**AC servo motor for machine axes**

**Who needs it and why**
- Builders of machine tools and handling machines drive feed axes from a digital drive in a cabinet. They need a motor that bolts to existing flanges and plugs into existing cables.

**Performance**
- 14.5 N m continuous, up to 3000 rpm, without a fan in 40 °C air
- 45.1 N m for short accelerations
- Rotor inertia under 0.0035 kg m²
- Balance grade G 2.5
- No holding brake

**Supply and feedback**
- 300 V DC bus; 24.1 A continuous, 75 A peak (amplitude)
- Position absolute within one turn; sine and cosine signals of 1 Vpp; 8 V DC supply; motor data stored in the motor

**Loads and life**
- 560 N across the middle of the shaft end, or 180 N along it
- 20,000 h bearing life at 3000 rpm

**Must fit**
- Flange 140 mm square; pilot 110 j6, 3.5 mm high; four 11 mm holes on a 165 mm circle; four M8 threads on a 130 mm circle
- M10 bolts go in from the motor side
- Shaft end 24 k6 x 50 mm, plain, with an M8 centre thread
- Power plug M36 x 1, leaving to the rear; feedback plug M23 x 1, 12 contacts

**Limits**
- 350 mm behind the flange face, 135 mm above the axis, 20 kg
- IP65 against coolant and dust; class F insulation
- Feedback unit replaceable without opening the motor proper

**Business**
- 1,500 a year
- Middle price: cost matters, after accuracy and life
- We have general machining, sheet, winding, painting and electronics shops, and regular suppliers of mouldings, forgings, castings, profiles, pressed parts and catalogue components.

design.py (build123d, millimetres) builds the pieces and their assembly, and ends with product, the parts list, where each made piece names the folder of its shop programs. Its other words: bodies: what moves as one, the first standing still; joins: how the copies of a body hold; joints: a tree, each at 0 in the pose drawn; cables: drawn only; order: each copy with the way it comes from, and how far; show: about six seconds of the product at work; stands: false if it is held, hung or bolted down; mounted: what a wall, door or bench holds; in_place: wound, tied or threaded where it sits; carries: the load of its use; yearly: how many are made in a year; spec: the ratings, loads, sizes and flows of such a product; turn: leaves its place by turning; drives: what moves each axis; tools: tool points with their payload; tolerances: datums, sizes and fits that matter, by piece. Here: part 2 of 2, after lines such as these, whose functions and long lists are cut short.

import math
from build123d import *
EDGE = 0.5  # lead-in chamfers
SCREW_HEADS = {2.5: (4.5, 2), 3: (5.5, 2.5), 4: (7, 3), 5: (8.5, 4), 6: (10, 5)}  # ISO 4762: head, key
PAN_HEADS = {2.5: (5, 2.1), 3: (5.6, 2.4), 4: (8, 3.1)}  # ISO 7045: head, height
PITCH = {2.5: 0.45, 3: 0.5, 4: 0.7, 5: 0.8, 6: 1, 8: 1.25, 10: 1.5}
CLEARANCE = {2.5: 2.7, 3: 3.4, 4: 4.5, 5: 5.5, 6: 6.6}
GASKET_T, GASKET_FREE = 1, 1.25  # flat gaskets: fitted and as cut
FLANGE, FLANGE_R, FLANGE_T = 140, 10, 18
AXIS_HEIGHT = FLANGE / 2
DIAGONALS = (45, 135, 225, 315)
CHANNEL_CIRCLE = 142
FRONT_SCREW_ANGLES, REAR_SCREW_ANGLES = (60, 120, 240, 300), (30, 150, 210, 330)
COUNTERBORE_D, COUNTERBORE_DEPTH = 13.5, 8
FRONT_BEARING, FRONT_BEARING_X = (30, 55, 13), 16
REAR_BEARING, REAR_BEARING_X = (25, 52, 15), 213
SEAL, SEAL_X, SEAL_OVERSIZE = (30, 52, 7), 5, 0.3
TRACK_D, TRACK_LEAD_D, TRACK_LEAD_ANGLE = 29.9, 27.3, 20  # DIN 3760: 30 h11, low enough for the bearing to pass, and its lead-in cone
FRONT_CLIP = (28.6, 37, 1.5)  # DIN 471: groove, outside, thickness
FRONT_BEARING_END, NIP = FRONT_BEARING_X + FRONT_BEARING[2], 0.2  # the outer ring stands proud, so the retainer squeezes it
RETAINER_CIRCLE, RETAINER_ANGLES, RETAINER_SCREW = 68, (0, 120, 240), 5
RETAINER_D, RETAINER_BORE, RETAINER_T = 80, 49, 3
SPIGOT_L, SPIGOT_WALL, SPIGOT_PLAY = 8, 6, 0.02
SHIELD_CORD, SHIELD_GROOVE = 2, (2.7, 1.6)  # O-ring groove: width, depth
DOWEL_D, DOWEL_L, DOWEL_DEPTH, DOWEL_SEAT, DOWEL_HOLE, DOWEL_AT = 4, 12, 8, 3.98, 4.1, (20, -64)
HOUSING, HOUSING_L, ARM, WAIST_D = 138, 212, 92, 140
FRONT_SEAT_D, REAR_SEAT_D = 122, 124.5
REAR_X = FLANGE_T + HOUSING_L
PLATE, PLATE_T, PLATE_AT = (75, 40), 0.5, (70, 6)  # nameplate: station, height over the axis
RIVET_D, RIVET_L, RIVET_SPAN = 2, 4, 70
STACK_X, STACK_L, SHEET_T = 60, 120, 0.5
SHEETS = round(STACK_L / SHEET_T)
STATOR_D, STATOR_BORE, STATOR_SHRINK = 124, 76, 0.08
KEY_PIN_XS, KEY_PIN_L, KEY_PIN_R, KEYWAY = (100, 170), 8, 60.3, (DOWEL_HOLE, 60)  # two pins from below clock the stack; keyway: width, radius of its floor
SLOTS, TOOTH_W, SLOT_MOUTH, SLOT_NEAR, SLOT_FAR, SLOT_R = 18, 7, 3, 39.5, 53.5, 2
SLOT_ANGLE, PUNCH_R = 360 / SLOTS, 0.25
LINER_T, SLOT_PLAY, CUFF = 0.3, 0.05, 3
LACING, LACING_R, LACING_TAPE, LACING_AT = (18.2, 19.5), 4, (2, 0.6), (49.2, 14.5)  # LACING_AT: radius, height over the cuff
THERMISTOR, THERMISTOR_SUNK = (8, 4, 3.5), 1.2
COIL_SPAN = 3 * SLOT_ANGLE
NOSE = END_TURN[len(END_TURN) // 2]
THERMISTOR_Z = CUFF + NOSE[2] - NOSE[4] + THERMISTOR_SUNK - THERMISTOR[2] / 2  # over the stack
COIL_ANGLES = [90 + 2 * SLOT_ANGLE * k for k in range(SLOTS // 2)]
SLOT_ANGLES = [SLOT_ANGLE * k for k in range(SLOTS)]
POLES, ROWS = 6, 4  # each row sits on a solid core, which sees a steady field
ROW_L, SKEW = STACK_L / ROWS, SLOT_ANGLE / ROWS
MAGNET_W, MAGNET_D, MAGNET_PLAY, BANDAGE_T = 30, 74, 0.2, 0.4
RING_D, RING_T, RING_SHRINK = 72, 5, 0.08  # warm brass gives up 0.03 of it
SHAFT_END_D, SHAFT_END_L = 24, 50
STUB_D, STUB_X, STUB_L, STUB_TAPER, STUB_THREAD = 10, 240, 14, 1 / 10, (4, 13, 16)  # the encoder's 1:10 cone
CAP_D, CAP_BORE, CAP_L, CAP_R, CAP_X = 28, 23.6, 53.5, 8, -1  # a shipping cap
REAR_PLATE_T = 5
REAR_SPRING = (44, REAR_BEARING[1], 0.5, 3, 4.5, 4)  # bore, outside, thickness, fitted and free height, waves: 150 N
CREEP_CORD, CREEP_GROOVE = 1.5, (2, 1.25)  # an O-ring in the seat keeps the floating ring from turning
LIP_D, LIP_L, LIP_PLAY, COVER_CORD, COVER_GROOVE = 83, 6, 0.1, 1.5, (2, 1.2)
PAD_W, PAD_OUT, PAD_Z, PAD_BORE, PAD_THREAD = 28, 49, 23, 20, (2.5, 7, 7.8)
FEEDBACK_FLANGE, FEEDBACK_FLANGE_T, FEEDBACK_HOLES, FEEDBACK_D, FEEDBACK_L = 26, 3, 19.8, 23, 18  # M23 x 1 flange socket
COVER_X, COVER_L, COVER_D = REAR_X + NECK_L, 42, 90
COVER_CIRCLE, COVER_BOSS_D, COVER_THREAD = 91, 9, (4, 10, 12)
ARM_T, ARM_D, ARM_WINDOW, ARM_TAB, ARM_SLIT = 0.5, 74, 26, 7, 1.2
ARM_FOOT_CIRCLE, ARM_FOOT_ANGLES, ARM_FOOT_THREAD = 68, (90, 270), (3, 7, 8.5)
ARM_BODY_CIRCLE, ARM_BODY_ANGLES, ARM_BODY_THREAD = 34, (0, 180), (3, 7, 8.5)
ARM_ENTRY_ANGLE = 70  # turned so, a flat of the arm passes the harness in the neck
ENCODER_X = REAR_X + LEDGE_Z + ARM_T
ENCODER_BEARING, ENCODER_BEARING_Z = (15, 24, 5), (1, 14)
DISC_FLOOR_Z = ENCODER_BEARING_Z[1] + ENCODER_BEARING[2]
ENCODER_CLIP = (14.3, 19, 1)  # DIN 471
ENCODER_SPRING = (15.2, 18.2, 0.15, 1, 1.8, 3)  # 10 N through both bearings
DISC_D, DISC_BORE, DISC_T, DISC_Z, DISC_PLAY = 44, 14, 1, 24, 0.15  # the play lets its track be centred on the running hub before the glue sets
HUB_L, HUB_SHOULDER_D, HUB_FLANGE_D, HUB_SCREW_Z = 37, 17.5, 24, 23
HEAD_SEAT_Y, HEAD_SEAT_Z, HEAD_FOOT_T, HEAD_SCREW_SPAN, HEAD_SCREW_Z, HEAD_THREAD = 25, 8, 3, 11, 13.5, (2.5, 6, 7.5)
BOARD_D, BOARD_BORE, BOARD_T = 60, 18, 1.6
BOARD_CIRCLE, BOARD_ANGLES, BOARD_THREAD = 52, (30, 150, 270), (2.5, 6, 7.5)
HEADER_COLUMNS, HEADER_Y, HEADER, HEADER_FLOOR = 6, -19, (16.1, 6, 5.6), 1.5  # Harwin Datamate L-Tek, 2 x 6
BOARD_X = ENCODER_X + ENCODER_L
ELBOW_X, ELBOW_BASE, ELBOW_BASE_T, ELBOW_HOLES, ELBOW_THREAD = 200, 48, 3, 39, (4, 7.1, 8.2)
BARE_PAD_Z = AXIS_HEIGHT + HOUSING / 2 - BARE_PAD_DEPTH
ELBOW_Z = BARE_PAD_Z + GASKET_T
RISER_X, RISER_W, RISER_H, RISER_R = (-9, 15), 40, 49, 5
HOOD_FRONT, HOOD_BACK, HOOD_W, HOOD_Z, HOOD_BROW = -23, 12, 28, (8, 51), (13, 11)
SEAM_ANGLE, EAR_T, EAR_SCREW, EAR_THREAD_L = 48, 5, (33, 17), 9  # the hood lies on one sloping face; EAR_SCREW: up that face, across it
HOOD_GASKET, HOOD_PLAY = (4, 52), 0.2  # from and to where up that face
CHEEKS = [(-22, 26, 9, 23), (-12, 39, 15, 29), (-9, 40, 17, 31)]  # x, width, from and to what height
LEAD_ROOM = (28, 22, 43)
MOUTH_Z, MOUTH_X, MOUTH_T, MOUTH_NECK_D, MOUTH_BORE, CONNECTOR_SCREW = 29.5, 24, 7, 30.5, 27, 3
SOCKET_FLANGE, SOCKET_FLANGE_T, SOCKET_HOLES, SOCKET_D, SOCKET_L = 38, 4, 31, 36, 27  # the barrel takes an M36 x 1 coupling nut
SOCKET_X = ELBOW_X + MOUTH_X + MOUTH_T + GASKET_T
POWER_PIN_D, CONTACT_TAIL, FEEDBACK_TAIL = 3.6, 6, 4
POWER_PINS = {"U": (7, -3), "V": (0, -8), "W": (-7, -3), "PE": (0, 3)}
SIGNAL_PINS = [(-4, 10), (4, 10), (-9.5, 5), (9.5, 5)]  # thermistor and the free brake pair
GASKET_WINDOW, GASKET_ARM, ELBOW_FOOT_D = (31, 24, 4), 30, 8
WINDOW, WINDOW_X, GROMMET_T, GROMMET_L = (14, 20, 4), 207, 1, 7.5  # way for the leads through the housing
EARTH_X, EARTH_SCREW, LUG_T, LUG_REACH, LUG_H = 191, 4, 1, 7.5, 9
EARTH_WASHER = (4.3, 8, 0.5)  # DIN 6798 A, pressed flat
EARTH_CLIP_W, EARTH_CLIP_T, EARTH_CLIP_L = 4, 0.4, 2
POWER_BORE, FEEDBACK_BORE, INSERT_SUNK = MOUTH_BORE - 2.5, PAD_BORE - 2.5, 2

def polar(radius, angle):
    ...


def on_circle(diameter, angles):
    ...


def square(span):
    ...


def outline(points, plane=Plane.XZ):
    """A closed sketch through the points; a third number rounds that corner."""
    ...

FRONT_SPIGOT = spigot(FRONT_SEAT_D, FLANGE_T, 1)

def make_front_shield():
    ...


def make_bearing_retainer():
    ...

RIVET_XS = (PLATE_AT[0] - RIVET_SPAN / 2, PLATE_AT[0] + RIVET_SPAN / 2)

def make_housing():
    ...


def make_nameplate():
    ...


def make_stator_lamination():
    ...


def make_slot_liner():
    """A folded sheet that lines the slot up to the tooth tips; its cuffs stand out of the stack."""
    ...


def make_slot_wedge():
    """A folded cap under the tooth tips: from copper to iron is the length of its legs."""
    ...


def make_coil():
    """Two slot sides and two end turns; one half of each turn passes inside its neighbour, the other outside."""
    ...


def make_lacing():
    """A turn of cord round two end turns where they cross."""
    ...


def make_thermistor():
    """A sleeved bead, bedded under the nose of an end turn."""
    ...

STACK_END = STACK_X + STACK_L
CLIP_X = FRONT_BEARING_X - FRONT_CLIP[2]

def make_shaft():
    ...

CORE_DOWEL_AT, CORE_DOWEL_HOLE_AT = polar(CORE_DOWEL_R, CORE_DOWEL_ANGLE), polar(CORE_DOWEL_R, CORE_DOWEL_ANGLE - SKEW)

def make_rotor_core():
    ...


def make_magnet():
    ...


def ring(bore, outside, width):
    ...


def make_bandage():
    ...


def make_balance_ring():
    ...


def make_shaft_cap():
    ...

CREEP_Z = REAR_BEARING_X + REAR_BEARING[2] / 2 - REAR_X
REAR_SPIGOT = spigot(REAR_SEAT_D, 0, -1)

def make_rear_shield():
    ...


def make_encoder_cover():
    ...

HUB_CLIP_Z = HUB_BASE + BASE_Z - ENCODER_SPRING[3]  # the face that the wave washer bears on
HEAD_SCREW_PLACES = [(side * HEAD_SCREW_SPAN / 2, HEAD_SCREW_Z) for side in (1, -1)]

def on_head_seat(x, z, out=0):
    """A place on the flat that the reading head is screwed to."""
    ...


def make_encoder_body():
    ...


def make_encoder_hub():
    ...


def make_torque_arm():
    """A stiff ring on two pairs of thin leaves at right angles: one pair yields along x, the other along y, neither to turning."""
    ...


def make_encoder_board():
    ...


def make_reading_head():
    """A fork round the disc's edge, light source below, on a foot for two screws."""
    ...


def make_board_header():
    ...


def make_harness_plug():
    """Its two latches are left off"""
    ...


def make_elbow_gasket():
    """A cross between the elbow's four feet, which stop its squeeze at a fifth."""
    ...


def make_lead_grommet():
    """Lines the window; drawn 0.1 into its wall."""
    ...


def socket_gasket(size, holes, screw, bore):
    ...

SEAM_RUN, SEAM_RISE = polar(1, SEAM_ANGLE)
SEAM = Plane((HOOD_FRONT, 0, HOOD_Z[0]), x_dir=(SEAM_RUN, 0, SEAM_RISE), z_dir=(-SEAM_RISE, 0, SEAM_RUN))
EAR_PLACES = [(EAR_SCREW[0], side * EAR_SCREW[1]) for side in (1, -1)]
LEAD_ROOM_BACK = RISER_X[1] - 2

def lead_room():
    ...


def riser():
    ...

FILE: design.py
def make_power_elbow():
    """A square foot, a riser that is cut off by the hood's sloping face, and a flange for the socket. Its feet and joint faces are bare metal."""
    front, back = RISER_X
    mouth = Plane((MOUTH_X, 0, MOUTH_Z), x_dir=(0, 1, 0), z_dir=(1, 0, 0))
    with BuildPart() as elbow:
        add(riser())
        with Locations((HOOD_FRONT + 1, 0, 0)):
            Box(front - HOOD_FRONT, HOOD_W, RISER_H, align=(Align.MIN, Align.CENTER, Align.MIN))
        split(bisect_by=SEAM, keep=Keep.BOTTOM)
        with BuildSketch():
            RectangleRounded(ELBOW_BASE, ELBOW_BASE, (ELBOW_BASE - ELBOW_HOLES) / 2)
            with Locations(*square(ELBOW_HOLES)):
                Circle(CLEARANCE[ELBOW_THREAD[0]] / 2, mode=Mode.SUBTRACT)
        extrude(amount=ELBOW_BASE_T)
        with Locations(*square(ELBOW_HOLES)):
            add(Pos(0, 0, -GASKET_T) * ring(CLEARANCE[ELBOW_THREAD[0]], ELBOW_FOOT_D, GASKET_T))
        with BuildSketch(mouth):
            Circle(MOUTH_NECK_D / 2)
        extrude(amount=back - MOUTH_X)
        with BuildSketch(mouth):
            RectangleRounded(SOCKET_FLANGE, SOCKET_FLANGE, (SOCKET_FLANGE - SOCKET_HOLES) / 2 - EDGE)
        extrude(amount=MOUTH_T)
        with Locations(mouth.offset(MOUTH_T)), Locations(*square(SOCKET_HOLES)):
            Hole(CONNECTOR_SCREW / 2, MOUTH_T - 1)
        with Locations(mouth):
            Hole(MOUTH_BORE / 2, MOUTH_X - back + 3)
        add(lead_room(), mode=Mode.SUBTRACT)
        with Locations(SEAM), Locations(*EAR_PLACES):
            Hole(CONNECTOR_SCREW / 2, EAR_THREAD_L)
    return elbow.part


def make_elbow_hood():
    """The nose over the bend of the leads, with a cheek and an ear on each side. The ears seat on the elbow, which earths the hood and stops its gasket's squeeze at a fifth."""
    (low, high), (run, drop) = HOOD_Z, HOOD_BROW
    side = [(HOOD_FRONT, low), (HOOD_BACK, low), (HOOD_BACK, high), (HOOD_FRONT + run, high, 4), (HOOD_FRONT, high - drop, 6)]
    ears = split(riser(), SEAM.offset(EAR_T), Keep.BOTTOM)
    with BuildPart() as hood:
        extrude(outline(side), HOOD_W / 2, both=True)
        rims = [edge for edge in hood.edges() if abs(edge.center().Y) > HOOD_W / 2 - EDGE]
        fillet([edge for edge in rims if edge.center().X < HOOD_FRONT + 1 or edge.center().Z > high - drop and edge.center().X < 1], 2)
        add(ears)
        split(bisect_by=SEAM, keep=Keep.TOP)
        for x, width, bottom, top in CHEEKS:
            with BuildSketch(Plane.YZ.offset(x)):
                with Locations((0, (bottom + top) / 2)):
                    Rectangle(width, top - bottom)
        loft(ruled=True)
        for length, depth in ((2 * RISER_H, 0), (HOOD_GASKET[1] - HOOD_GASKET[0] + 2 * HOOD_PLAY, GASKET_T)):  # room for the elbow between the cheeks, and the gasket's bed
            with Locations(SEAM), Locations((sum(HOOD_GASKET) / 2, 0, depth)):
                Box(length, HOOD_W + 2 * HOOD_PLAY, RISER_H, align=(Align.CENTER, Align.CENTER, Align.MAX), mode=Mode.SUBTRACT)
        add(lead_room(), mode=Mode.SUBTRACT)
        with Locations(SEAM), Locations(*EAR_PLACES):
            Hole(CLEARANCE[CONNECTOR_SCREW] / 2, EAR_T)
    return hood.part


def make_hood_gasket():
    """A closed frame round the lead room, on the sloping face."""
    length, width, height = LEAD_ROOM
    opening = (LEAD_ROOM_BACK - length - HOOD_FRONT) / SEAM_RUN, (height - HOOD_Z[0]) / SEAM_RISE
    with BuildPart() as gasket:
        with BuildSketch():
            for (start, end), across, mode in ((HOOD_GASKET, HOOD_W, Mode.ADD), (opening, width, Mode.SUBTRACT)):
                with Locations(((start + end) / 2, 0)):
                    RectangleRounded(end - start, across, 1, mode=mode)
        extrude(amount=GASKET_FREE)
    return gasket.part


def flange_socket(flange, flange_t, holes, screw, barrel, length, bore, tail):
    """The shell of a round socket: square flange on z = 0, threaded barrel, key inside the mouth."""
    with BuildPart() as shell:
        with BuildSketch():
            RectangleRounded(flange, flange, (flange - holes) / 2 - 0.5)
            with Locations(*square(holes)):
                Circle(CLEARANCE[screw] / 2, mode=Mode.SUBTRACT)
        extrude(amount=flange_t)
        revolve(outline([(0, -tail), (bore / 2 + 1, -tail), (bore / 2 + 1, 0), (barrel / 2, 0), (barrel / 2, length - 1), (barrel / 2 - 1, length), (0, length)]), Axis.Z)
        Hole(bore / 2)
        with Locations((0, bore / 2 + 0.5, length - 1)):
            Box(2, 2, length / 3, align=(Align.CENTER, Align.MAX, Align.MAX))
    return shell.part


def socket_insert(bore, start, end, pins):
    with BuildPart() as insert:
        with BuildSketch(Plane.XY.offset(start)):
            Circle(bore / 2)
            for place, diameter in pins:
                with Locations(place):
                    Circle(diameter / 2, mode=Mode.SUBTRACT)
        extrude(amount=end - start)
    return insert.part


def contact(diameter, start, end):
    with BuildPart() as pin:
        revolve(outline([(0, start), (diameter / 2, start), (diameter / 2, end, diameter / 3), (0, end)]), Axis.Z)
    return pin.part


def make_earth_clip():
    """The socket's spring from the earth contact to the bare bore of its shell, behind the insert."""
    with BuildPart() as clip:
        with BuildSketch():
            with Locations(POWER_PINS["PE"]):
                Circle(POWER_PIN_D / 2 + 1)
                Rectangle(EARTH_CLIP_W, POWER_BORE, align=(Align.CENTER, Align.MIN))
                Circle(POWER_PIN_D / 2, mode=Mode.SUBTRACT)
            Circle(POWER_BORE / 2, mode=Mode.INTERSECT)
        extrude(amount=-EARTH_CLIP_T)
        with BuildSketch():
            Circle(POWER_BORE / 2)
            Circle(POWER_BORE / 2 - EARTH_CLIP_T, mode=Mode.SUBTRACT)
            Rectangle(EARTH_CLIP_W, POWER_BORE, align=(Align.CENTER, Align.MIN), mode=Mode.INTERSECT)
        extrude(amount=-EARTH_CLIP_L)
    return clip.part


def make_earth_lug():
    """A ring terminal, its barrel bent up."""
    with BuildPart() as lug:
        with BuildSketch():
            Circle(4)
            Rectangle(LUG_REACH, 4.4, align=(Align.MIN, Align.CENTER))
            Circle(2.15, mode=Mode.SUBTRACT)
        extrude(amount=LUG_T)
        with Locations((LUG_REACH, 0, 0)):
            Cylinder(2.6, LUG_H, align=(Align.CENTER, Align.CENTER, Align.MIN))
    return lug.part


# ---------------------------------------------------------------- standard parts
def socket_screw(d, length):
    head, key = SCREW_HEADS[d]
    with BuildPart() as screw:
        revolve(outline([(0, -length), (0.4 * d, -length), (d / 2, 0.1 * d - length), (d / 2, 0), (head / 2, 0), (head / 2, 0.9 * d), (0.45 * head, d), (0, d)]), Axis.Z)
        with BuildSketch(Plane.XY.offset(d)):
            RegularPolygon(key / 2, 6, major_radius=False)
        extrude(amount=-0.55 * d, mode=Mode.SUBTRACT)
    return screw.part


def pan_screw(d, length):
    head, height = PAN_HEADS[d]
    with BuildPart() as screw:
        revolve(outline([(0, -length), (0.4 * d, -length), (d / 2, 0.1 * d - length), (d / 2, 0), (head / 2, 0), (head / 2, height, 0.55 * height), (0, height)]), Axis.Z)
        with BuildSketch(Plane.XY.offset(height)):
            Rectangle(d, d / 5)
            Rectangle(d / 5, d)
        extrude(amount=-0.6 * height, mode=Mode.SUBTRACT)
    return screw.part


def bearing_rings(bore, outside, width):
    """The inner ring with its raceway, and the outer ring with seals and the row of balls that runs in it."""
    land, rim, ball = bore + 0.32 * (outside - bore), outside - 0.2 * (outside - bore), 0.27 * (outside - bore)
    lip = land / 2 + 0.1
    section = [(lip, 0.3), (rim / 2, 0.3), (rim / 2, 0), (outside / 2, 0), (outside / 2, width), (rim / 2, width), (rim / 2, width - 0.3), (lip, width - 0.3)]
    with BuildPart() as inner:
        add(ring(bore, land, width))
        with Locations((0, 0, width / 2)):
            Torus((bore + outside) / 4, ball / 2 + 0.03, mode=Mode.SUBTRACT)
    with BuildPart() as outer:
        revolve(outline(section), Axis.Z)
        with Locations((0, 0, width / 2)):
            Torus((bore + outside) / 4, ball / 2)
    return inner.part, outer.part


def make_shaft_seal():
    """DIN 3760 form A; its lip is drawn 0.2 into the shaft, and its rubber rim into the seat."""
    bore, outside, width = TRACK_D / 2, (SEAL[1] + SEAL_OVERSIZE) / 2, SEAL[2]
    section = [(outside, 0), (outside, width), (outside - 1.5, width), (outside - 1.5, 2.5), (bore + 2.5, 2.5), (bore + 2.5, width - 1), (bore + 0.6, width - 1),
               (bore - 0.2, width - 2), (bore + 0.4, 0.6), (bore + 2.5, 0.6), (bore + 3, 1.2), (outside - 2.5, 1.2), (outside - 2, 0)]
    with BuildPart() as seal:
        revolve(outline(section), Axis.Z)
    return seal.part


def circlip(groove, outside, thickness):
    with BuildPart() as clip:
        with BuildSketch():
            Circle(outside / 2)
            Circle(groove / 2, mode=Mode.SUBTRACT)
            Rectangle(groove / 10, outside, align=(Align.CENTER, Align.MIN), mode=Mode.SUBTRACT)
            with Locations(*on_circle((groove + outside) / 2, (78, 102))):
                Circle((outside - groove) / 9, mode=Mode.SUBTRACT)
        extrude(amount=thickness)
    return clip.part


def o_ring(seat, cord, groove):
    with BuildPart() as seal:
        Torus((seat - groove[1]) / 2, cord / 2)
    return seal.part


def wave_spring(bore, outside, thickness, fitted, free, waves):
    """At its fitted height, drawn 0.1 into what it presses on each side."""
    swing = (fitted - thickness) / 2 + 0.1
    rims = [Spline([(*polar(d / 2, angle), swing - 0.1 + swing * math.cos(math.radians(waves * angle))) for angle in range(0, 360, 10)], periodic=True) for d in (bore, outside)]
    with BuildPart() as spring:
        add(Solid.extrude(Face.make_surface_from_curves(*[rim.edge() for rim in rims]), (0, 0, thickness)))
    return spring.part


def dowel_pin(length):
    with BuildPart() as dowel:
        Cylinder(DOWEL_D / 2, length, align=(Align.CENTER, Align.CENTER, Align.MIN))
        chamfer(dowel.edges().filter_by(GeomType.CIRCLE), 0.4)
    return dowel.part


def make_drive_rivet():
    with BuildPart() as rivet:
        revolve(outline([(0, -RIVET_L), (RIVET_D / 2, -RIVET_L), (RIVET_D / 2, 0), (1.85, 0), (1.85, 1.3, 1.2), (0, 1.3)]), Axis.Z)
    return rivet.part


# ---------------------------------------------------------------- assembly
def on_axis(x, turn=0, at=(0, 0)):
    """A piece's z along the motor's axis at station x."""
    return Location(Plane((x, 0, AXIS_HEIGHT), x_dir=(0, 1, 0), z_dir=(1, 0, 0))) * Rot(0, 0, turn) * Pos(*at)


def from_front(x, at):
    """A screw whose head looks toward the shaft end."""
    return on_axis(x, 0, at) * Rot(180, 0, 0)


ON_TOP = Pos(ELBOW_X, 0, ELBOW_Z)
AT_MOUTH = on_axis(SOCKET_X, 0, (0, ELBOW_Z + MOUTH_Z - AXIS_HEIGHT))
ON_PAD = Location(Plane((REAR_X + PAD_Z, PAD_OUT + GASKET_T, AXIS_HEIGHT), x_dir=(1, 0, 0), z_dir=(0, 1, 0)))
ON_SIDE = Location(Plane((PLATE_AT[0], -HOUSING / 2, AXIS_HEIGHT + PLATE_AT[1]), x_dir=(1, 0, 0), z_dir=(0, -1, 0)))
ON_SEAM = ON_TOP * Location(SEAM)
AT_EARTH = Pos(EARTH_X, 0, BARE_PAD_Z)
FEEDBACK_PINS = on_circle(13, range(0, 360, 40)) + on_circle(5, (90, 210, 330))

if __name__ == "__main__":
    stator_sheet, core, liner, wedge, coil, magnet = make_stator_lamination(), make_rotor_core(), make_slot_liner(), make_slot_wedge(), make_coil(), make_magnet()
    lacing, balance_ring, dowel, key_pin, rivet = make_lacing(), make_balance_ring(), dowel_pin(DOWEL_L), dowel_pin(KEY_PIN_L), make_drive_rivet()
    front_inner, front_outer = bearing_rings(*FRONT_BEARING)
    rear_inner, rear_outer = bearing_rings(*REAR_BEARING)
    encoder_inner, encoder_outer = bearing_rings(*ENCODER_BEARING)
    m6x25, m6x20, m5x16, m4x50, m4x10 = socket_screw(6, 25), socket_screw(6, 20), socket_screw(5, 16), socket_screw(4, 50), pan_screw(4, 10)
    m3x12, m3x10, m3x6, m2_5x10, m2_5x8, m2_5x6 = pan_screw(3, 12), socket_screw(3, 10), socket_screw(3, 6), socket_screw(2.5, 10), pan_screw(2.5, 8), pan_screw(2.5, 6)
    power_pin, signal_pin, feedback_pin = contact(POWER_PIN_D, -CONTACT_TAIL, 22), contact(1.6, -CONTACT_TAIL, 20), contact(1, -FEEDBACK_TAIL, 14)
    assembly = Compound(children=[
        on_axis(FLANGE_T) * make_housing(),  # Housing-1
        on_axis(0) * make_front_shield(),  # Front shield-1
        on_axis(REAR_X) * make_rear_shield(),  # Rear shield-1
        on_axis(COVER_X) * make_encoder_cover(),  # Encoder cover-1
        *[on_axis(x, 0, DOWEL_AT) * dowel for x in (FLANGE_T + DOWEL_DEPTH - DOWEL_L, REAR_X - DOWEL_DEPTH)],  # Dowel
        *[from_front(COUNTERBORE_DEPTH, at) * m6x25 for at in on_circle(CHANNEL_CIRCLE, FRONT_SCREW_ANGLES)],  # Front screw
        *[on_axis(REAR_X + REAR_PLATE_T, 0, at) * m6x20 for at in on_circle(CHANNEL_CIRCLE, REAR_SCREW_ANGLES)],  # Rear screw
        *[on_axis(COVER_X + COVER_L, 0, at) * m4x50 for at in on_circle(COVER_CIRCLE, DIAGONALS)],  # Cover screw
        on_axis(FLANGE_T + SPIGOT_L / 2) * o_ring(FRONT_SEAT_D, SHIELD_CORD, SHIELD_GROOVE),  # Front O-ring-1
        on_axis(REAR_X - SPIGOT_L / 2) * o_ring(REAR_SEAT_D, SHIELD_CORD, SHIELD_GROOVE),  # Rear O-ring-1
        on_axis(COVER_X + LIP_L / 2) * o_ring(LIP_D, COVER_CORD, COVER_GROOVE),  # Cover O-ring-1
        ON_SIDE * make_nameplate(),  # Nameplate-1
        *[ON_SIDE * Pos(x - PLATE_AT[0], 0, PLATE_T) * rivet for x in RIVET_XS],  # Drive rivet
        *[on_axis(STACK_X + k * SHEET_T) * stator_sheet for k in range(SHEETS)],  # Stator lamination
        *[Pos(x, 0, AXIS_HEIGHT - KEY_PIN_R - KEY_PIN_L) * key_pin for x in KEY_PIN_XS],  # Key pin
        *[on_axis(STACK_X - CUFF, angle) * liner for angle in SLOT_ANGLES],  # Slot liner
        *[on_axis(STACK_X - CUFF, angle) * wedge for angle in SLOT_ANGLES],  # Slot wedge
        *[on_axis(STACK_X + STACK_L / 2, angle) * coil for angle in COIL_ANGLES],  # Coil
        *[on_axis(x, angle + SLOT_ANGLE, (LACING_AT[0], 0)) * lacing for x in (STACK_X - CUFF - LACING_AT[1], STACK_END + CUFF + LACING_AT[1]) for angle in COIL_ANGLES],  # Lacing
        on_axis(STACK_X + STACK_L / 2, COIL_ANGLES[0]) * make_thermistor(),  # Thermistor-1
        on_axis(0) * make_shaft(),  # Shaft-1
        on_axis(CAP_X) * make_shaft_cap(),  # Shaft cap-1
        *[on_axis(STACK_X + row * ROW_L, SKEW * row) * core for row in range(ROWS)],  # Rotor core
        *[on_axis(STACK_X + (row + 1) * ROW_L - DOWEL_DEPTH, SKEW * row, CORE_DOWEL_AT) * dowel for row in range(ROWS - 1)],  # Dowel
        *[on_axis(STACK_X + row * ROW_L + MAGNET_PLAY / 2, SKEW * row + 360 / POLES * pole) * magnet for row in range(ROWS) for pole in range(POLES)],  # Magnet
        on_axis(STACK_X) * make_bandage(),  # Bandage-1
        *[on_axis(x) * balance_ring for x in (STACK_X - RING_T, STACK_END)],  # Balance ring
        on_axis(FRONT_BEARING_X) * front_inner,  # Front bearing inner ring-1
        on_axis(FRONT_BEARING_X) * front_outer,  # Front bearing outer ring-1
        on_axis(FRONT_BEARING_END) * make_bearing_retainer(),  # Bearing retainer-1
        *[on_axis(FRONT_BEARING_END + RETAINER_T, 0, at) * m5x16 for at in on_circle(RETAINER_CIRCLE, RETAINER_ANGLES)],  # Retainer screw
        on_axis(CLIP_X) * circlip(*FRONT_CLIP),  # Shaft circlip-1
        on_axis(SEAL_X) * make_shaft_seal(),  # Shaft seal-1
        on_axis(REAR_BEARING_X) * rear_inner,  # Rear bearing inner ring-1
        on_axis(REAR_BEARING_X) * rear_outer,  # Rear bearing outer ring-1
        on_axis(REAR_BEARING_X + REAR_BEARING[2]) * wave_spring(*REAR_SPRING),  # Wave spring-1
        on_axis(REAR_X + CREEP_Z) * o_ring(REAR_BEARING[1] + 2 * CREEP_GROOVE[1], CREEP_CORD, CREEP_GROOVE),  # Bearing O-ring-1
        on_axis(ENCODER_X) * make_encoder_body(),  # Encoder body-1
        on_axis(STUB_X) * make_encoder_hub(),  # Encoder hub-1
        *[on_axis(ENCODER_X + z) * encoder_inner for z in ENCODER_BEARING_Z],  # Encoder bearing inner ring
        *[on_axis(ENCODER_X + z) * encoder_outer for z in ENCODER_BEARING_Z],  # Encoder bearing outer ring
        on_axis(STUB_X + HUB_CLIP_Z) * wave_spring(*ENCODER_SPRING),  # Hub spring-1
        on_axis(STUB_X + HUB_CLIP_Z - ENCODER_CLIP[2]) * circlip(*ENCODER_CLIP),  # Hub circlip-1
        on_axis(ENCODER_X + DISC_Z) * ring(DISC_BORE, DISC_D, DISC_T),  # Code disc-1
        on_axis(ENCODER_X + DISC_FLOOR_Z) * make_reading_head(),  # Reading head-1
        *[on_axis(ENCODER_X) * on_head_seat(*at, HEAD_FOOT_T) * m2_5x8 for at in HEAD_SCREW_PLACES],  # Head screw
        on_axis(BOARD_X) * make_encoder_board(),  # Encoder board-1
        on_axis(BOARD_X + BOARD_T) * make_board_header(),  # Board header-1
        on_axis(BOARD_X + BOARD_T) * make_harness_plug(),  # Harness plug-1
        *[on_axis(BOARD_X + BOARD_T, 0, at) * m2_5x6 for at in on_circle(BOARD_CIRCLE, BOARD_ANGLES)],  # Board screw
        on_axis(ENCODER_X - ARM_T) * make_torque_arm(),  # Torque arm-1
        *[from_front(ENCODER_X - ARM_T, at) * m3x6 for at in on_circle(ARM_BODY_CIRCLE, ARM_BODY_ANGLES)],  # Arm screw
        *[on_axis(ENCODER_X, 0, at) * m3x6 for at in on_circle(ARM_FOOT_CIRCLE, ARM_FOOT_ANGLES)],  # Arm screw
        on_axis(STUB_X + HUB_SCREW_Z) * socket_screw(4, 20),  # Hub screw-1
        ON_TOP * Pos(0, 0, -GASKET_T) * make_elbow_gasket(),  # Elbow gasket-1
        Pos(WINDOW_X, 0, BARE_PAD_Z) * make_lead_grommet(),  # Lead grommet-1
        ON_TOP * make_power_elbow(),  # Power elbow-1
        ON_SEAM * make_hood_gasket(),  # Hood gasket-1
        ON_TOP * make_elbow_hood(),  # Elbow hood-1
        *[ON_TOP * Pos(*at, ELBOW_BASE_T) * m4x10 for at in square(ELBOW_HOLES)],  # Elbow screw
        *[ON_SEAM * Pos(*at, EAR_T) * m3x12 for at in EAR_PLACES],  # Hood screw
        AT_MOUTH * Pos(0, 0, -GASKET_T) * socket_gasket(SOCKET_FLANGE - 1, SOCKET_HOLES, CONNECTOR_SCREW, MOUTH_BORE),  # Power gasket-1
        AT_MOUTH * flange_socket(SOCKET_FLANGE, SOCKET_FLANGE_T, SOCKET_HOLES, CONNECTOR_SCREW, SOCKET_D, SOCKET_L, POWER_BORE, INSERT_SUNK + EARTH_CLIP_L),  # Power socket-1
        AT_MOUTH * socket_insert(POWER_BORE, -INSERT_SUNK, 10, [(at, POWER_PIN_D) for at in POWER_PINS.values()] + [(at, 1.6) for at in SIGNAL_PINS]),  # Power insert-1
        AT_MOUTH * Pos(0, 0, -INSERT_SUNK) * make_earth_clip(),  # Earth clip-1
        *[AT_MOUTH * Pos(*at) * power_pin for at in POWER_PINS.values()],  # Power contact
        *[AT_MOUTH * Pos(*at) * signal_pin for at in SIGNAL_PINS],  # Signal contact
        *[AT_MOUTH * Pos(*at, SOCKET_FLANGE_T) * m3x10 for at in square(SOCKET_HOLES)],  # Socket screw
        AT_EARTH * Rot(0, 0, 90) * make_earth_lug(),  # Earth lug-1
        AT_EARTH * Pos(0, 0, LUG_T) * ring(*EARTH_WASHER),  # Earth washer-1
        AT_EARTH * Pos(0, 0, LUG_T + EARTH_WASHER[2]) * socket_screw(EARTH_SCREW, 8),  # Earth screw-1
        ON_PAD * Pos(0, 0, -GASKET_T) * socket_gasket(FEEDBACK_FLANGE, FEEDBACK_HOLES, PAD_THREAD[0], PAD_BORE),  # Feedback gasket-1
        ON_PAD * flange_socket(FEEDBACK_FLANGE, FEEDBACK_FLANGE_T, FEEDBACK_HOLES, PAD_THREAD[0], FEEDBACK_D, FEEDBACK_L, FEEDBACK_BORE, 3),  # Feedback socket-1
        ON_PAD * socket_insert(FEEDBACK_BORE, -INSERT_SUNK, 7, [(at, 1) for at in FEEDBACK_PINS]),  # Feedback insert-1
        *[ON_PAD * Pos(*at) * feedback_pin for at in FEEDBACK_PINS],  # Feedback contact
        *[ON_PAD * Pos(*at, FEEDBACK_FLANGE_T) * m2_5x10 for at in square(FEEDBACK_HOLES)],  # Feedback screw
    ])


def copies(piece, count, first=1):
    return [f"{piece}-{k}" for k in range(first, first + count)]


def made(folder, material, finish):
    return {"folder": folder, "material": material, "finish": finish}


def bought(name, material, finish, grams, **more):
    return {"bought": name, "material": material, "finish": finish, "grams": grams, **more}


def screws(size, standard="ISO4762"):
    return {"bought": f"{standard} {size}", "finish": "blackened steel"}


def female(d, start, end):
    return {"male": False, "d": d, "pitch": PITCH[d], "from": list(start), "to": list(end)}


def place(x, radius, angle):
    y, z = polar(radius, angle)
    return [x, y, AXIS_HEIGHT + z]


def wave_name(bore, outside, thickness, fitted, free, waves):
    return f"{outside} x {bore} x {thickness}, {waves} waves, free height {free}"


def register(contour):
    """The lands of a shield's spigot, before and behind its groove."""
    return [{"at": [radius, 0, (start + end) / 2], "size": "js6"} for (radius, start), (_, end) in (contour[:2], contour[4:6])]


def put(pieces, way, travel):
    return {"put": [pieces] if isinstance(pieces, str) else pieces, "from": list(way), "travel": travel}


FRONT, REAR, TOP, DOWN, NEAR, FAR = (-1, 0, 0), (1, 0, 0), (0, 0, 1), (0, 0, -1), (0, -1, 0), (0, 1, 0)
NOSE_R, NOSE_X = NOSE[1], STACK_END + CUFF + NOSE[2] + NOSE[4]
LEAD_WIRE, LEAD_X, LINK_X = 3.5, NOSE_X + 3.5, NOSE_X + 7
BLACK = "#14181c paint"
STATOR_SHEETS, CORES, CORE_DOWELS = copies("Stator lamination", SHEETS), copies("Rotor core", ROWS), copies("Dowel", ROWS - 1, 3)
LINERS, WEDGES, COILS, MAGNETS = copies("Slot liner", SLOTS), copies("Slot wedge", SLOTS), copies("Coil", SLOTS // 2), copies("Magnet", POLES * ROWS)
POWER_SOCKET = "round power flange socket M36, 4 x 60 A and 4 x 13 A, 630 V"
FEEDBACK_SOCKET = "M23 flange socket, 12 poles, 7 A 160 V"
ELBOW = "right-angle housing for M36 flange sockets, IP65"
FRONT_BEARING_NAME = "ball bearing 6006-2RS C3, 30 x 55 x 13"


def coil_slots(k):
    """The two slots that coil k lies in."""
    return [round((COIL_ANGLES[k] + side * COIL_SPAN / 2) / SLOT_ANGLE) % SLOTS for side in (-1, 1)]


def lead(d, finish, *points):
    return {"d": d, "finish": finish, "through": [["frame", list(at), list(way)] for at, way in points]}


def around(x, radius, angle, sense=1, rise=0):
    """A point of a wire that runs round the axis."""
    return place(x, radius, angle), (rise, *polar(sense, angle + 90))


def from_contact(pin, x, bend, aside):
    """From the tail of a contact forward, and down through the elbow at station x and aside."""
    y, z = pin[0], ELBOW_Z + MOUTH_Z + pin[1]
    return [((SOCKET_X - CONTACT_TAIL, y, z), FRONT), ((x + bend, y, z), FRONT), ((x, aside, z - bend), DOWN)]

def phase_lead(phase, sense, finish):
    """It bows forward in the elbow; straightened, it reaches out of the open top to be crimped."""
    pin, y = POWER_PINS[phase], POWER_PINS[phase][0] * LEAD_WIRE / 5
    window = [((WINDOW_X + 2.5, y, BARE_PAD_Z - 3), (0.4, 0, -1))]
    end = [around(LEAD_X, NOSE_R + 1, 90 + sense * 20, sense), around(NOSE_X, NOSE_R, 90 + sense * 40, sense, -0.4)] if sense else [(place(NOSE_X, NOSE_R + 1, 90), (-0.2, 0, -1))]
    return lead(LEAD_WIRE, finish, *from_contact(pin, WINDOW_X - 3, 3 * LEAD_WIRE + 0.5, y), *window, *end)


def link(start, span, radius):
    """Sleeved winding wire from the nose of one coil to another."""
    between = [around(LINK_X, radius, start + angle) for angle in range(30, span - 29, 30)] or [around(LEAD_X, radius, start + span / 2)]
    return lead(3, "#e3cf8a plastic", around(NOSE_X, NOSE_R, start, 1, 0.4), *between, around(NOSE_X, NOSE_R, start + span, 1, -0.4))


def thermistor_lead(pin):
    y, gap, x, end = math.copysign(1, pin[0]), AXIS_HEIGHT + STATOR_D / 2 - 1.8, WINDOW_X - 3.5, STACK_END + THERMISTOR_Z
    bend = (x - end) / 2
    return lead(1, "white plastic", *from_contact(pin, x, 8, 2.5 * y), ((x, 2.5 * y, gap + bend), DOWN), ((x - bend, 2 * y, gap), FRONT), ((end, 1.5 * y, gap - bend), DOWN),
                ((end, y, AXIS_HEIGHT + NOSE_R + THERMISTOR[0] / 2), DOWN))


def feedback_harness():
    x, tail, bend, plug = REAR_X + PAD_Z, PAD_OUT + GASKET_T - FEEDBACK_TAIL, 12, BOARD_X + BOARD_T + HEADER[2] + 2.5
    y, z = tail - bend, AXIS_HEIGHT + HEADER_Y
    return lead(4, "grey plastic", ((x, tail, AXIS_HEIGHT), NEAR), ((x + bend, y, AXIS_HEIGHT), REAR), ((plug + 3, y, AXIS_HEIGHT), REAR),
                ((plug + 21, y / 2, AXIS_HEIGHT + HEADER_Y / 2), (0, -y, HEADER_Y)), ((plug + 3, 0, z), FRONT), ((plug, 0, z), FRONT))


product = {
    "name": "AC servo motor MDD 093B",
    "yearly": 1500,
    "pieces": {
        "Housing": made("housing", "aluminium 6063-T6", BLACK),
        "Front shield": made("front_shield", "aluminium A356", "aluminium"),
        "Rear shield": made("rear_shield", "aluminium A356", BLACK),
        "Encoder cover": made("encoder_cover", "aluminium A356", BLACK),
        "Nameplate": made("nameplate", "aluminium 5052-H32", "#22333d paint"),
        "Stator lamination": made("stator_lamination", "electrical steel M400-50A", "steel"),
        "Shaft": made("shaft", "steel C45", "steel"),
        "Rotor core": made("rotor_core", "sintered steel", "steel"),
        "Balance ring": made("balance_ring", "brass C360", "brass"),
        "Bearing retainer": made("bearing_retainer", "structural steel S355", "zinc steel"),
        "Encoder body": made("encoder_body", "aluminium 6061-T6", "aluminium"),
        "Encoder hub": made("encoder_hub", "stainless steel 303", "stainless steel"),
        "Torque arm": made("torque_arm", "stainless spring steel 301", "stainless steel"),
        "Encoder board": made("encoder_board", "FR4", "green plastic"),
        "Elbow gasket": made("elbow_gasket", "rubber FKM", "black rubber"),
        "Hood gasket": bought("hood gasket for right-angle housings", "rubber FKM", "black rubber", 1),
        "Lead grommet": bought("silicone edge grommet for a 14 x 20 window, 180 C", "silicone", "black rubber", 1),
        "Power gasket": bought("flange gasket for M36 sockets", "rubber FKM", "black rubber", 1),
        "Feedback gasket": bought("flange gasket for M23 sockets", "rubber FKM", "black rubber", 0.4),
        # Wire is bought and wound here; a coil is one solid, with the tape that parts its end turns from the next phase
        "Coil": bought("enamelled copper wire 1.06, class F, 19 turns of three in hand", "copper", "copper", 195),
        "Slot liner": bought("pre-creased slot liner, calendered aramid paper 0.3, 220 C", "aramid paper", "#efe6cf plastic", 1.4),
        "Slot wedge": bought("pre-formed U slot wedge, calendered aramid paper 0.5, 220 C", "aramid paper", "#d9c48f plastic", 0.9),
        "Lacing": bought("polyester lacing cord, class F", "fabric", "#f1ead8 fabric", 0.1),  # one running cord, drawn as single ties
        "Thermistor": bought("NTC winding thermistor, 155 C", "PBT-GF30", "white plastic", 1),
        "Magnet": bought("samarium-cobalt loaf magnet 30 x 30 x 6", "samarium-cobalt", "nickel", 37),
        "Bandage": bought("resin-bonded glass banding tape, class F", "glass fibre", "#c9b26b plastic", 21),
        "Shaft cap": bought("soft push-on cap for 24 mm shafts", "TPE", "#d0160f plastic", 9),
        # Each bearing's balls, cage and seals are drawn with its outer ring
        "Front bearing inner ring": bought(FRONT_BEARING_NAME, "bearing steel 100Cr6", "steel", 35),
        "Front bearing outer ring": bought(FRONT_BEARING_NAME, "bearing steel 100Cr6", "steel", 85),
        "Rear bearing inner ring": {"bought": "BEARING 6205"},
        "Rear bearing outer ring": {"bought": "BEARING 6205"},
        "Encoder bearing inner ring": {"bought": "BEARING 6802"},
        "Encoder bearing outer ring": {"bought": "BEARING 6802"},
        "Shaft seal": bought("radial shaft seal DIN 3760 A 30 x 52 x 7, FKM", "rubber FKM", "#1d1712 rubber", 18),
        "Shaft circlip": bought("circlip DIN 471 30 x 1.5", "spring steel", "blackened steel", 3, flexible=True),
        "Hub circlip": bought("circlip DIN 471 15 x 1", "spring steel", "blackened steel", 1, flexible=True),
        "Wave spring": bought(f"wave spring washer for 6205, split to cling in its bore, {wave_name(*REAR_SPRING)}", "spring steel", "blackened steel", 2, flexible=True),  # drawn closed
        "Hub spring": bought(f"wave spring washer {wave_name(*ENCODER_SPRING)}", "spring steel", "blackened steel", 0.1, flexible=True),
        "Bearing O-ring": {"bought": "ORING 52x1.5", "material": "rubber FKM"},
        "Front O-ring": {"bought": "ORING 118x2", "material": "rubber FKM"},
        "Rear O-ring": {"bought": "ORING 121x2", "material": "rubber FKM"},
        "Cover O-ring": {"bought": "ORING 80x1.5", "material": "rubber FKM"},
        "Code disc": bought("glass code disc 44 x 14 x 1, 512 lines and absolute tracks", "glass", "clear", 3),
        "Reading head": bought("optical encoder reading head, LED, four push-pull photodiode pairs and a monitor diode, 5 V 20 mA, 125 C", "PPS-GF40", "black plastic", 4),
        "Board header": bought("Harwin Datamate L-Tek latching header, 2 x 6, 3 A, 125 C", "PPS-GF40", "black plastic", 1),
        "Harness plug": bought("Harwin Datamate L-Tek crimp plug, 2 x 6, 3 A, 125 C", "PPS-GF40", "black plastic", 1),
        "Power elbow": bought(ELBOW, "aluminium A380", BLACK, 105, threads=[
            *[female(CONNECTOR_SCREW, (MOUTH_X + MOUTH_T, y, MOUTH_Z + z), (MOUTH_X + 1, y, MOUTH_Z + z)) for y, z in square(SOCKET_HOLES)],
            *[female(CONNECTOR_SCREW, SEAM.from_local_coords((*at, 0)), SEAM.from_local_coords((*at, -EAR_THREAD_L))) for at in EAR_PLACES]]),
        "Elbow hood": bought(ELBOW, "aluminium A380", BLACK, 35),
        "Power socket": bought(POWER_SOCKET, "aluminium A380", BLACK, 40),
        "Power insert": bought(POWER_SOCKET, "PA6-GF30 V0", "black plastic", 8),
        "Earth clip": bought(POWER_SOCKET, "phosphor bronze", "silver", 0.2),
        "Power contact": bought(POWER_SOCKET, "brass C360", "silver", 2.4),
        "Signal contact": bought(POWER_SOCKET, "brass C360", "silver", 0.4),
        "Feedback socket": bought(FEEDBACK_SOCKET, "brass C360", "nickel", 30),
        "Feedback insert": bought(FEEDBACK_SOCKET, "PBT-GF30 V0", "black plastic", 3),
        "Feedback contact": bought(FEEDBACK_SOCKET, "brass C360", "gold", 0.1),
        "Earth lug": bought("ring terminal DIN 46234 4-6, bent 90", "copper", "tin", 2),
        "Drive rivet": bought("round-head grooved pin ISO 8746 2 x 4", "brass C260", "brass", 0.2),
        "Dowel": {"bought": "ISO2338 4x12"},
        "Key pin": {"bought": "ISO2338 4x8"},
        "Earth washer": bought("serrated lock washer DIN 6798 A 4.3", "spring steel", "zinc steel", 0.2),  # drawn without its teeth
        "Earth screw": {"bought": "ISO4762 M4x8", "finish": "zinc steel"},
        # All screws but the earth's go in with thread locker; only the two kinds under "joins" list it
        "Front screw": screws("M6x25"), "Rear screw": screws("M6x20"), "Retainer screw": screws("M5x16"), "Cover screw": screws("M4x50"),
        "Hub screw": screws("M4x20"), "Elbow screw": screws("M4x10", "ISO7045"), "Socket screw": screws("M3x10"), "Feedback screw": screws("M2.5x10"),
        "Hood screw": screws("M3x12", "ISO7045"), "Arm screw": screws("M3x6"), "Head screw": screws("M2.5x8", "ISO7045"), "Board screw": screws("M2.5x6", "ISO7045"),
    },
    "tolerances": {
        "Housing": {"features": [{"at": [d / 2, 0, z], "size": "JS7"} for d, z in ((FRONT_SEAT_D, SPIGOT_L), (STATOR_D, HOUSING_L / 2), (REAR_SEAT_D, HOUSING_L - SPIGOT_L))]},
        "Front shield": {"features": register(FRONT_SPIGOT)},
        "Rear shield": {"features": register(REAR_SPIGOT)},
    },
    "bodies": {
        "frame": ["Housing-1"],
        "rotor": ["Shaft-1", "Shaft cap-1", *CORES, *CORE_DOWELS, *MAGNETS, "Bandage-1", *copies("Balance ring", 2), "Front bearing inner ring-1", "Rear bearing inner ring-1",
                  "Shaft circlip-1", "Encoder hub-1", *copies("Encoder bearing inner ring", 2), "Hub spring-1", "Hub circlip-1", "Code disc-1", "Hub screw-1"],
    },
    "joins": [
        *[[a, b, "glue"] for a, b in zip(STATOR_SHEETS, STATOR_SHEETS[1:])],  # insulating bonding varnish; stators are often welded instead
        # The bonded stack is shrunk into the housing at 150 C, on retaining compound; compound and key pins back the fit when the motor is hot.
        # All sheets have the interference, which is listed for the two end sheets only
        *[[sheet, "Housing-1", "press" if sheet in (STATOR_SHEETS[0], STATOR_SHEETS[-1]) else "glue"] for sheet in STATOR_SHEETS],
        *[[liner, STATOR_SHEETS[0], "glue"] for liner in LINERS],  # impregnating resin binds each liner to every sheet
        *[[COILS[k], part[slot], "glue"] for k in range(len(COILS)) for slot in coil_slots(k) for part in (LINERS, WEDGES)],
        *[[lacing, COILS[k % len(COILS)], "tie"] for k, lacing in enumerate(copies("Lacing", 2 * len(COILS)))],
        ["Thermistor-1", COILS[0], "glue"],
        *[[part, "Shaft-1", "press"] for part in (*CORES, *copies("Balance ring", 2), "Front bearing inner ring-1", "Rear bearing inner ring-1", "Shaft cap-1")],
        *[[dowel, core, "press"] for dowel, core in zip(CORE_DOWELS, CORES)],
        *[[magnet, CORES[k // POLES], "glue"] for k, magnet in enumerate(MAGNETS)],
        *[["Bandage-1", magnet, "glue"] for magnet in MAGNETS],
        ["Shaft circlip-1", "Shaft-1", "snap"], ["Hub circlip-1", "Encoder hub-1", "snap"], ["Shaft seal-1", "Front shield-1", "press"],
        *[[part, "Housing-1", "press"] for part in (*copies("Dowel", 2), *copies("Key pin", 2), "Lead grommet-1", *copies("Drive rivet", 2))],  # the rivets grip by three raised grooves and are drawn plain
        *[[part, "Encoder hub-1", "glue"] for part in copies("Encoder bearing inner ring", 2)],  # retaining compound, which sets under the wave washer's preload
        *[[part, "Encoder body-1", "glue"] for part in copies("Encoder bearing outer ring", 2)],
        *[[screw, "Front shield-1", "glue"] for screw in copies("Retainer screw", 3)],  # thread locker, which also seals their through holes
        ["Hub screw-1", "Shaft-1", "glue"],  # thread locker
        ["Code disc-1", "Encoder hub-1", "glue"],
        ["Reading head-1", "Encoder board-1", "solder"], ["Board header-1", "Encoder board-1", "solder"], ["Harness plug-1", "Board header-1", "press"],
    ],
    "joints": [{"name": "rotor", "type": "hinge", "on": "frame", "moves": "rotor", "at": [FRONT_BEARING_X + FRONT_BEARING[2] / 2, 0, AXIS_HEIGHT], "axis": [1, 0, 0]}],
    "drives": [{"joint": "rotor", "by": ["Coil-1", "Magnet-1"], "rated": 14.5, "peak": 45.1, "speed": 18000, "brake": False}],
    "tools": [{"on": "Shaft-1", "at": [-SHAFT_END_L / 2, 0, AXIS_HEIGHT], "payload_kg": 57}],
    # Supply rails, all from the drive in its cabinet, which also holds the fuses and the stop circuit:
    #   U, V, W: 300 V bus, 24.1 A continuous and 75 A peak (53 A rms); power contacts 1 to 3, 4 mm2 leads, three coils in series a phase, star point
    #   PE: power contact 4; its clip earths the socket's shell; a 4 mm2 lead goes to the lug on the housing's bare pad, on which the elbow's feet stand too
    #   thermistor: the drive's 5 V sensing input; signal contacts 1 and 2; contacts 3 and 4 are free, as no brake is fitted
    #   encoder: 8 V, 150 mA; feedback socket, twelve-core harness, J1: supply, four differential pairs of 1 Vpp into 120 ohm, and the memory's clock and data;
    #   the board makes 5 V for the reading head, amplifiers and memory
    "cables": [
        phase_lead("U", -1, "brown plastic"), phase_lead("V", 0, "black plastic"), phase_lead("W", 1, "grey plastic"),
        *[link(50 + 40 * phase + 120 * step, 120, 43 + 4 * phase) for phase in range(3) for step in range(2)],
        link(290, 40, NOSE_R), link(330, 40, NOSE_R),  # the star point
        lead(LEAD_WIRE, "#7fa81e plastic", *from_contact(POWER_PINS["PE"], EARTH_X, 14, LUG_REACH), ((EARTH_X, LUG_REACH, BARE_PAD_Z + LUG_H), DOWN)),
        *[thermistor_lead(pin) for pin in SIGNAL_PINS[:2]],
        feedback_harness(),  # twelve cores, each to its own contact, drawn as one cable
    ],
    "order": [
        {"group": "stator", "steps": [
            {"put": STATOR_SHEETS[:1]}, *[put(sheet, REAR, 2) for sheet in STATOR_SHEETS[1:]],
            put(LINERS, REAR, 125), put(WEDGES, REAR, 130),
            *[{"put": [coil], "in_place": "wound"} for coil in COILS],  # wound on a former and pulled in through the slot mouths in one stroke with the wedges
            {"put": ["Thermistor-1"], "path": [[-3, 0, 0], [0, 0, 20]]}, {"put": copies("Lacing", 2 * len(COILS)), "in_place": "tied"}]},
        # The finished rotor is balanced in two planes to grade G 2.5; the drillings in its rings differ from one to the next and are left off
        {"group": "rotor", "steps": [
            {"put": ["Shaft-1"]}, put("Balance ring-1", REAR, 205), put(CORES[0], REAR, 200),
            *[step for dowel, core in zip(CORE_DOWELS, CORES[1:]) for step in (put(dowel, REAR, 15), put(core, REAR, 170))], put("Balance ring-2", REAR, 80),
            *[put(magnet, (0, *polar(1, SKEW * (k // POLES) + 360 / POLES * (k % POLES))), 10) for k, magnet in enumerate(MAGNETS)],
            {"put": ["Bandage-1"], "in_place": "wound"},
            put(["Rear bearing inner ring-1", "Rear bearing outer ring-1"], REAR, 45)]},
        # A sleeve through the seal's bore backs the inner ring while the rotor is pressed in
        {"group": "drive end", "steps": [
            {"put": ["Front shield-1"]}, put("Front O-ring-1", REAR, 15),
            put(["Front bearing inner ring-1", "Front bearing outer ring-1"], REAR, 20), put("Bearing retainer-1", REAR, 10), put(copies("Retainer screw", 3), REAR, 20),
            put("@rotor", REAR, 100), put("Shaft circlip-1", FRONT, 70), put("Shaft seal-1", FRONT, 70)]},
        {"group": "rear end", "steps": [
            {"put": ["Rear shield-1"]}, put("Wave spring-1", FRONT, 25), put("Bearing O-ring-1", FRONT, 15), put("Rear O-ring-1", FRONT, 20), put("Cover O-ring-1", REAR, 10)]},
        {"group": "encoder", "steps": [
            {"put": ["Encoder body-1"]},
            put(["Encoder bearing inner ring-1", "Encoder bearing outer ring-1"], FRONT, 10), put(["Encoder bearing inner ring-2", "Encoder bearing outer ring-2"], REAR, 20),
            put("Encoder hub-1", REAR, 40), put("Hub spring-1", FRONT, 10), put("Hub circlip-1", FRONT, 10), put("Code disc-1", REAR, 15),
            put("Reading head-1", TOP, 20), put(copies("Head screw", 2), TOP, 15),
            put("Encoder board-1", REAR, 10), put("Board header-1", REAR, 10), put(copies("Board screw", 3), REAR, 10),
            put("Torque arm-1", FRONT, 10), put(copies("Arm screw", 2), FRONT, 10)]},
        {"group": "power socket", "steps": [
            {"put": ["Power socket-1"]}, put("Power insert-1", FRONT, 20), put("Earth clip-1", FRONT, 10)]},
        {"group": "feedback socket", "steps": [
            {"put": ["Feedback socket-1"]}, put("Feedback insert-1", NEAR, 15), put(copies("Feedback contact", 12), NEAR, 20)]},
        {"put": ["Housing-1"]}, put("Dowel-1", FRONT, 15), put("Dowel-2", REAR, 15), put(copies("Key pin", 2), DOWN, 15), put("@stator", REAR, 200),
        put("Lead grommet-1", TOP, 15),  # the leads are drawn out through it while the rear end is open
        put("@rear end", REAR, 50), put(copies("Rear screw", 4), REAR, 25),
        # Against the magnets' pull the rotor is held at both ends: by its shield, and by a mandrel on its cone that slides in the rear shield's throat
        put("@drive end", FRONT, 260), put(copies("Front screw", 4), FRONT, 35),
        put("Earth lug-1", TOP, 10), put("Earth washer-1", TOP, 10), put("Earth screw-1", TOP, 20),
        put("Elbow gasket-1", TOP, 15), put("Power elbow-1", TOP, 20), put(copies("Elbow screw", 4), TOP, 60),
        put("Power gasket-1", REAR, 10), put("@power socket", REAR, 15), put(copies("Socket screw", 4), REAR, 30),
        put(copies("Power contact", 4) + copies("Signal contact", 4), FRONT, 80),  # crimped to their leads outside the open elbow, then clicked into the insert
        put("Hood gasket-1", SEAM.z_dir, 10), put("Elbow hood-1", SEAM.z_dir, 30), put(copies("Hood screw", 2), SEAM.z_dir, 25),
        put("Feedback gasket-1", FAR, 25), put("@feedback socket", FAR, 25), put(copies("Feedback screw", 4), FAR, 30),  # its plug goes ahead, into the empty neck
        {**put("@encoder", REAR, 45), "turn": {"at": [ENCODER_X, 0, AXIS_HEIGHT], "axis": list(REAR), "angle": ARM_ENTRY_ANGLE}},
        put("Hub screw-1", REAR, 40), put(copies("Arm screw", 2, 3), REAR, 45), put("Harness plug-1", REAR, 15),
        put("Encoder cover-1", REAR, 25), put(copies("Cover screw", 4), REAR, 55),
        put("Nameplate-1", NEAR, 10), put(copies("Drive rivet", 2), NEAR, 10), put("Shaft cap-1", FRONT, 55),
    ],
    "show": [{"move": {"rotor": 1080}, "seconds": 2.5}, {"move": {"rotor": 900}, "seconds": 1}, {"move": {"rotor": 990}, "seconds": 0.5}, {"move": {"rotor": 0}, "seconds": 2}],
    "carries": [{"on": ["Shaft-1"], "newtons": 560}],
    "spec": {"grams": 16500, "size": [None, FLANGE, None], "volts": 300, "watts": 4500, "ip": 65,
             "mates": [["Front shield-1", "PCD 165"], ["Front shield-1", "PCD 130"]],
             "loads": [{"joint": "rotor", "newton_metres": 45.1}, {"on": "Shaft-1", "newtons": 180, "way": [1, 0, 0], "at": [-SHAFT_END_L, 0, AXIS_HEIGHT]}]},
    "stands": False,
    "mounted": ["Front shield-1"],
}
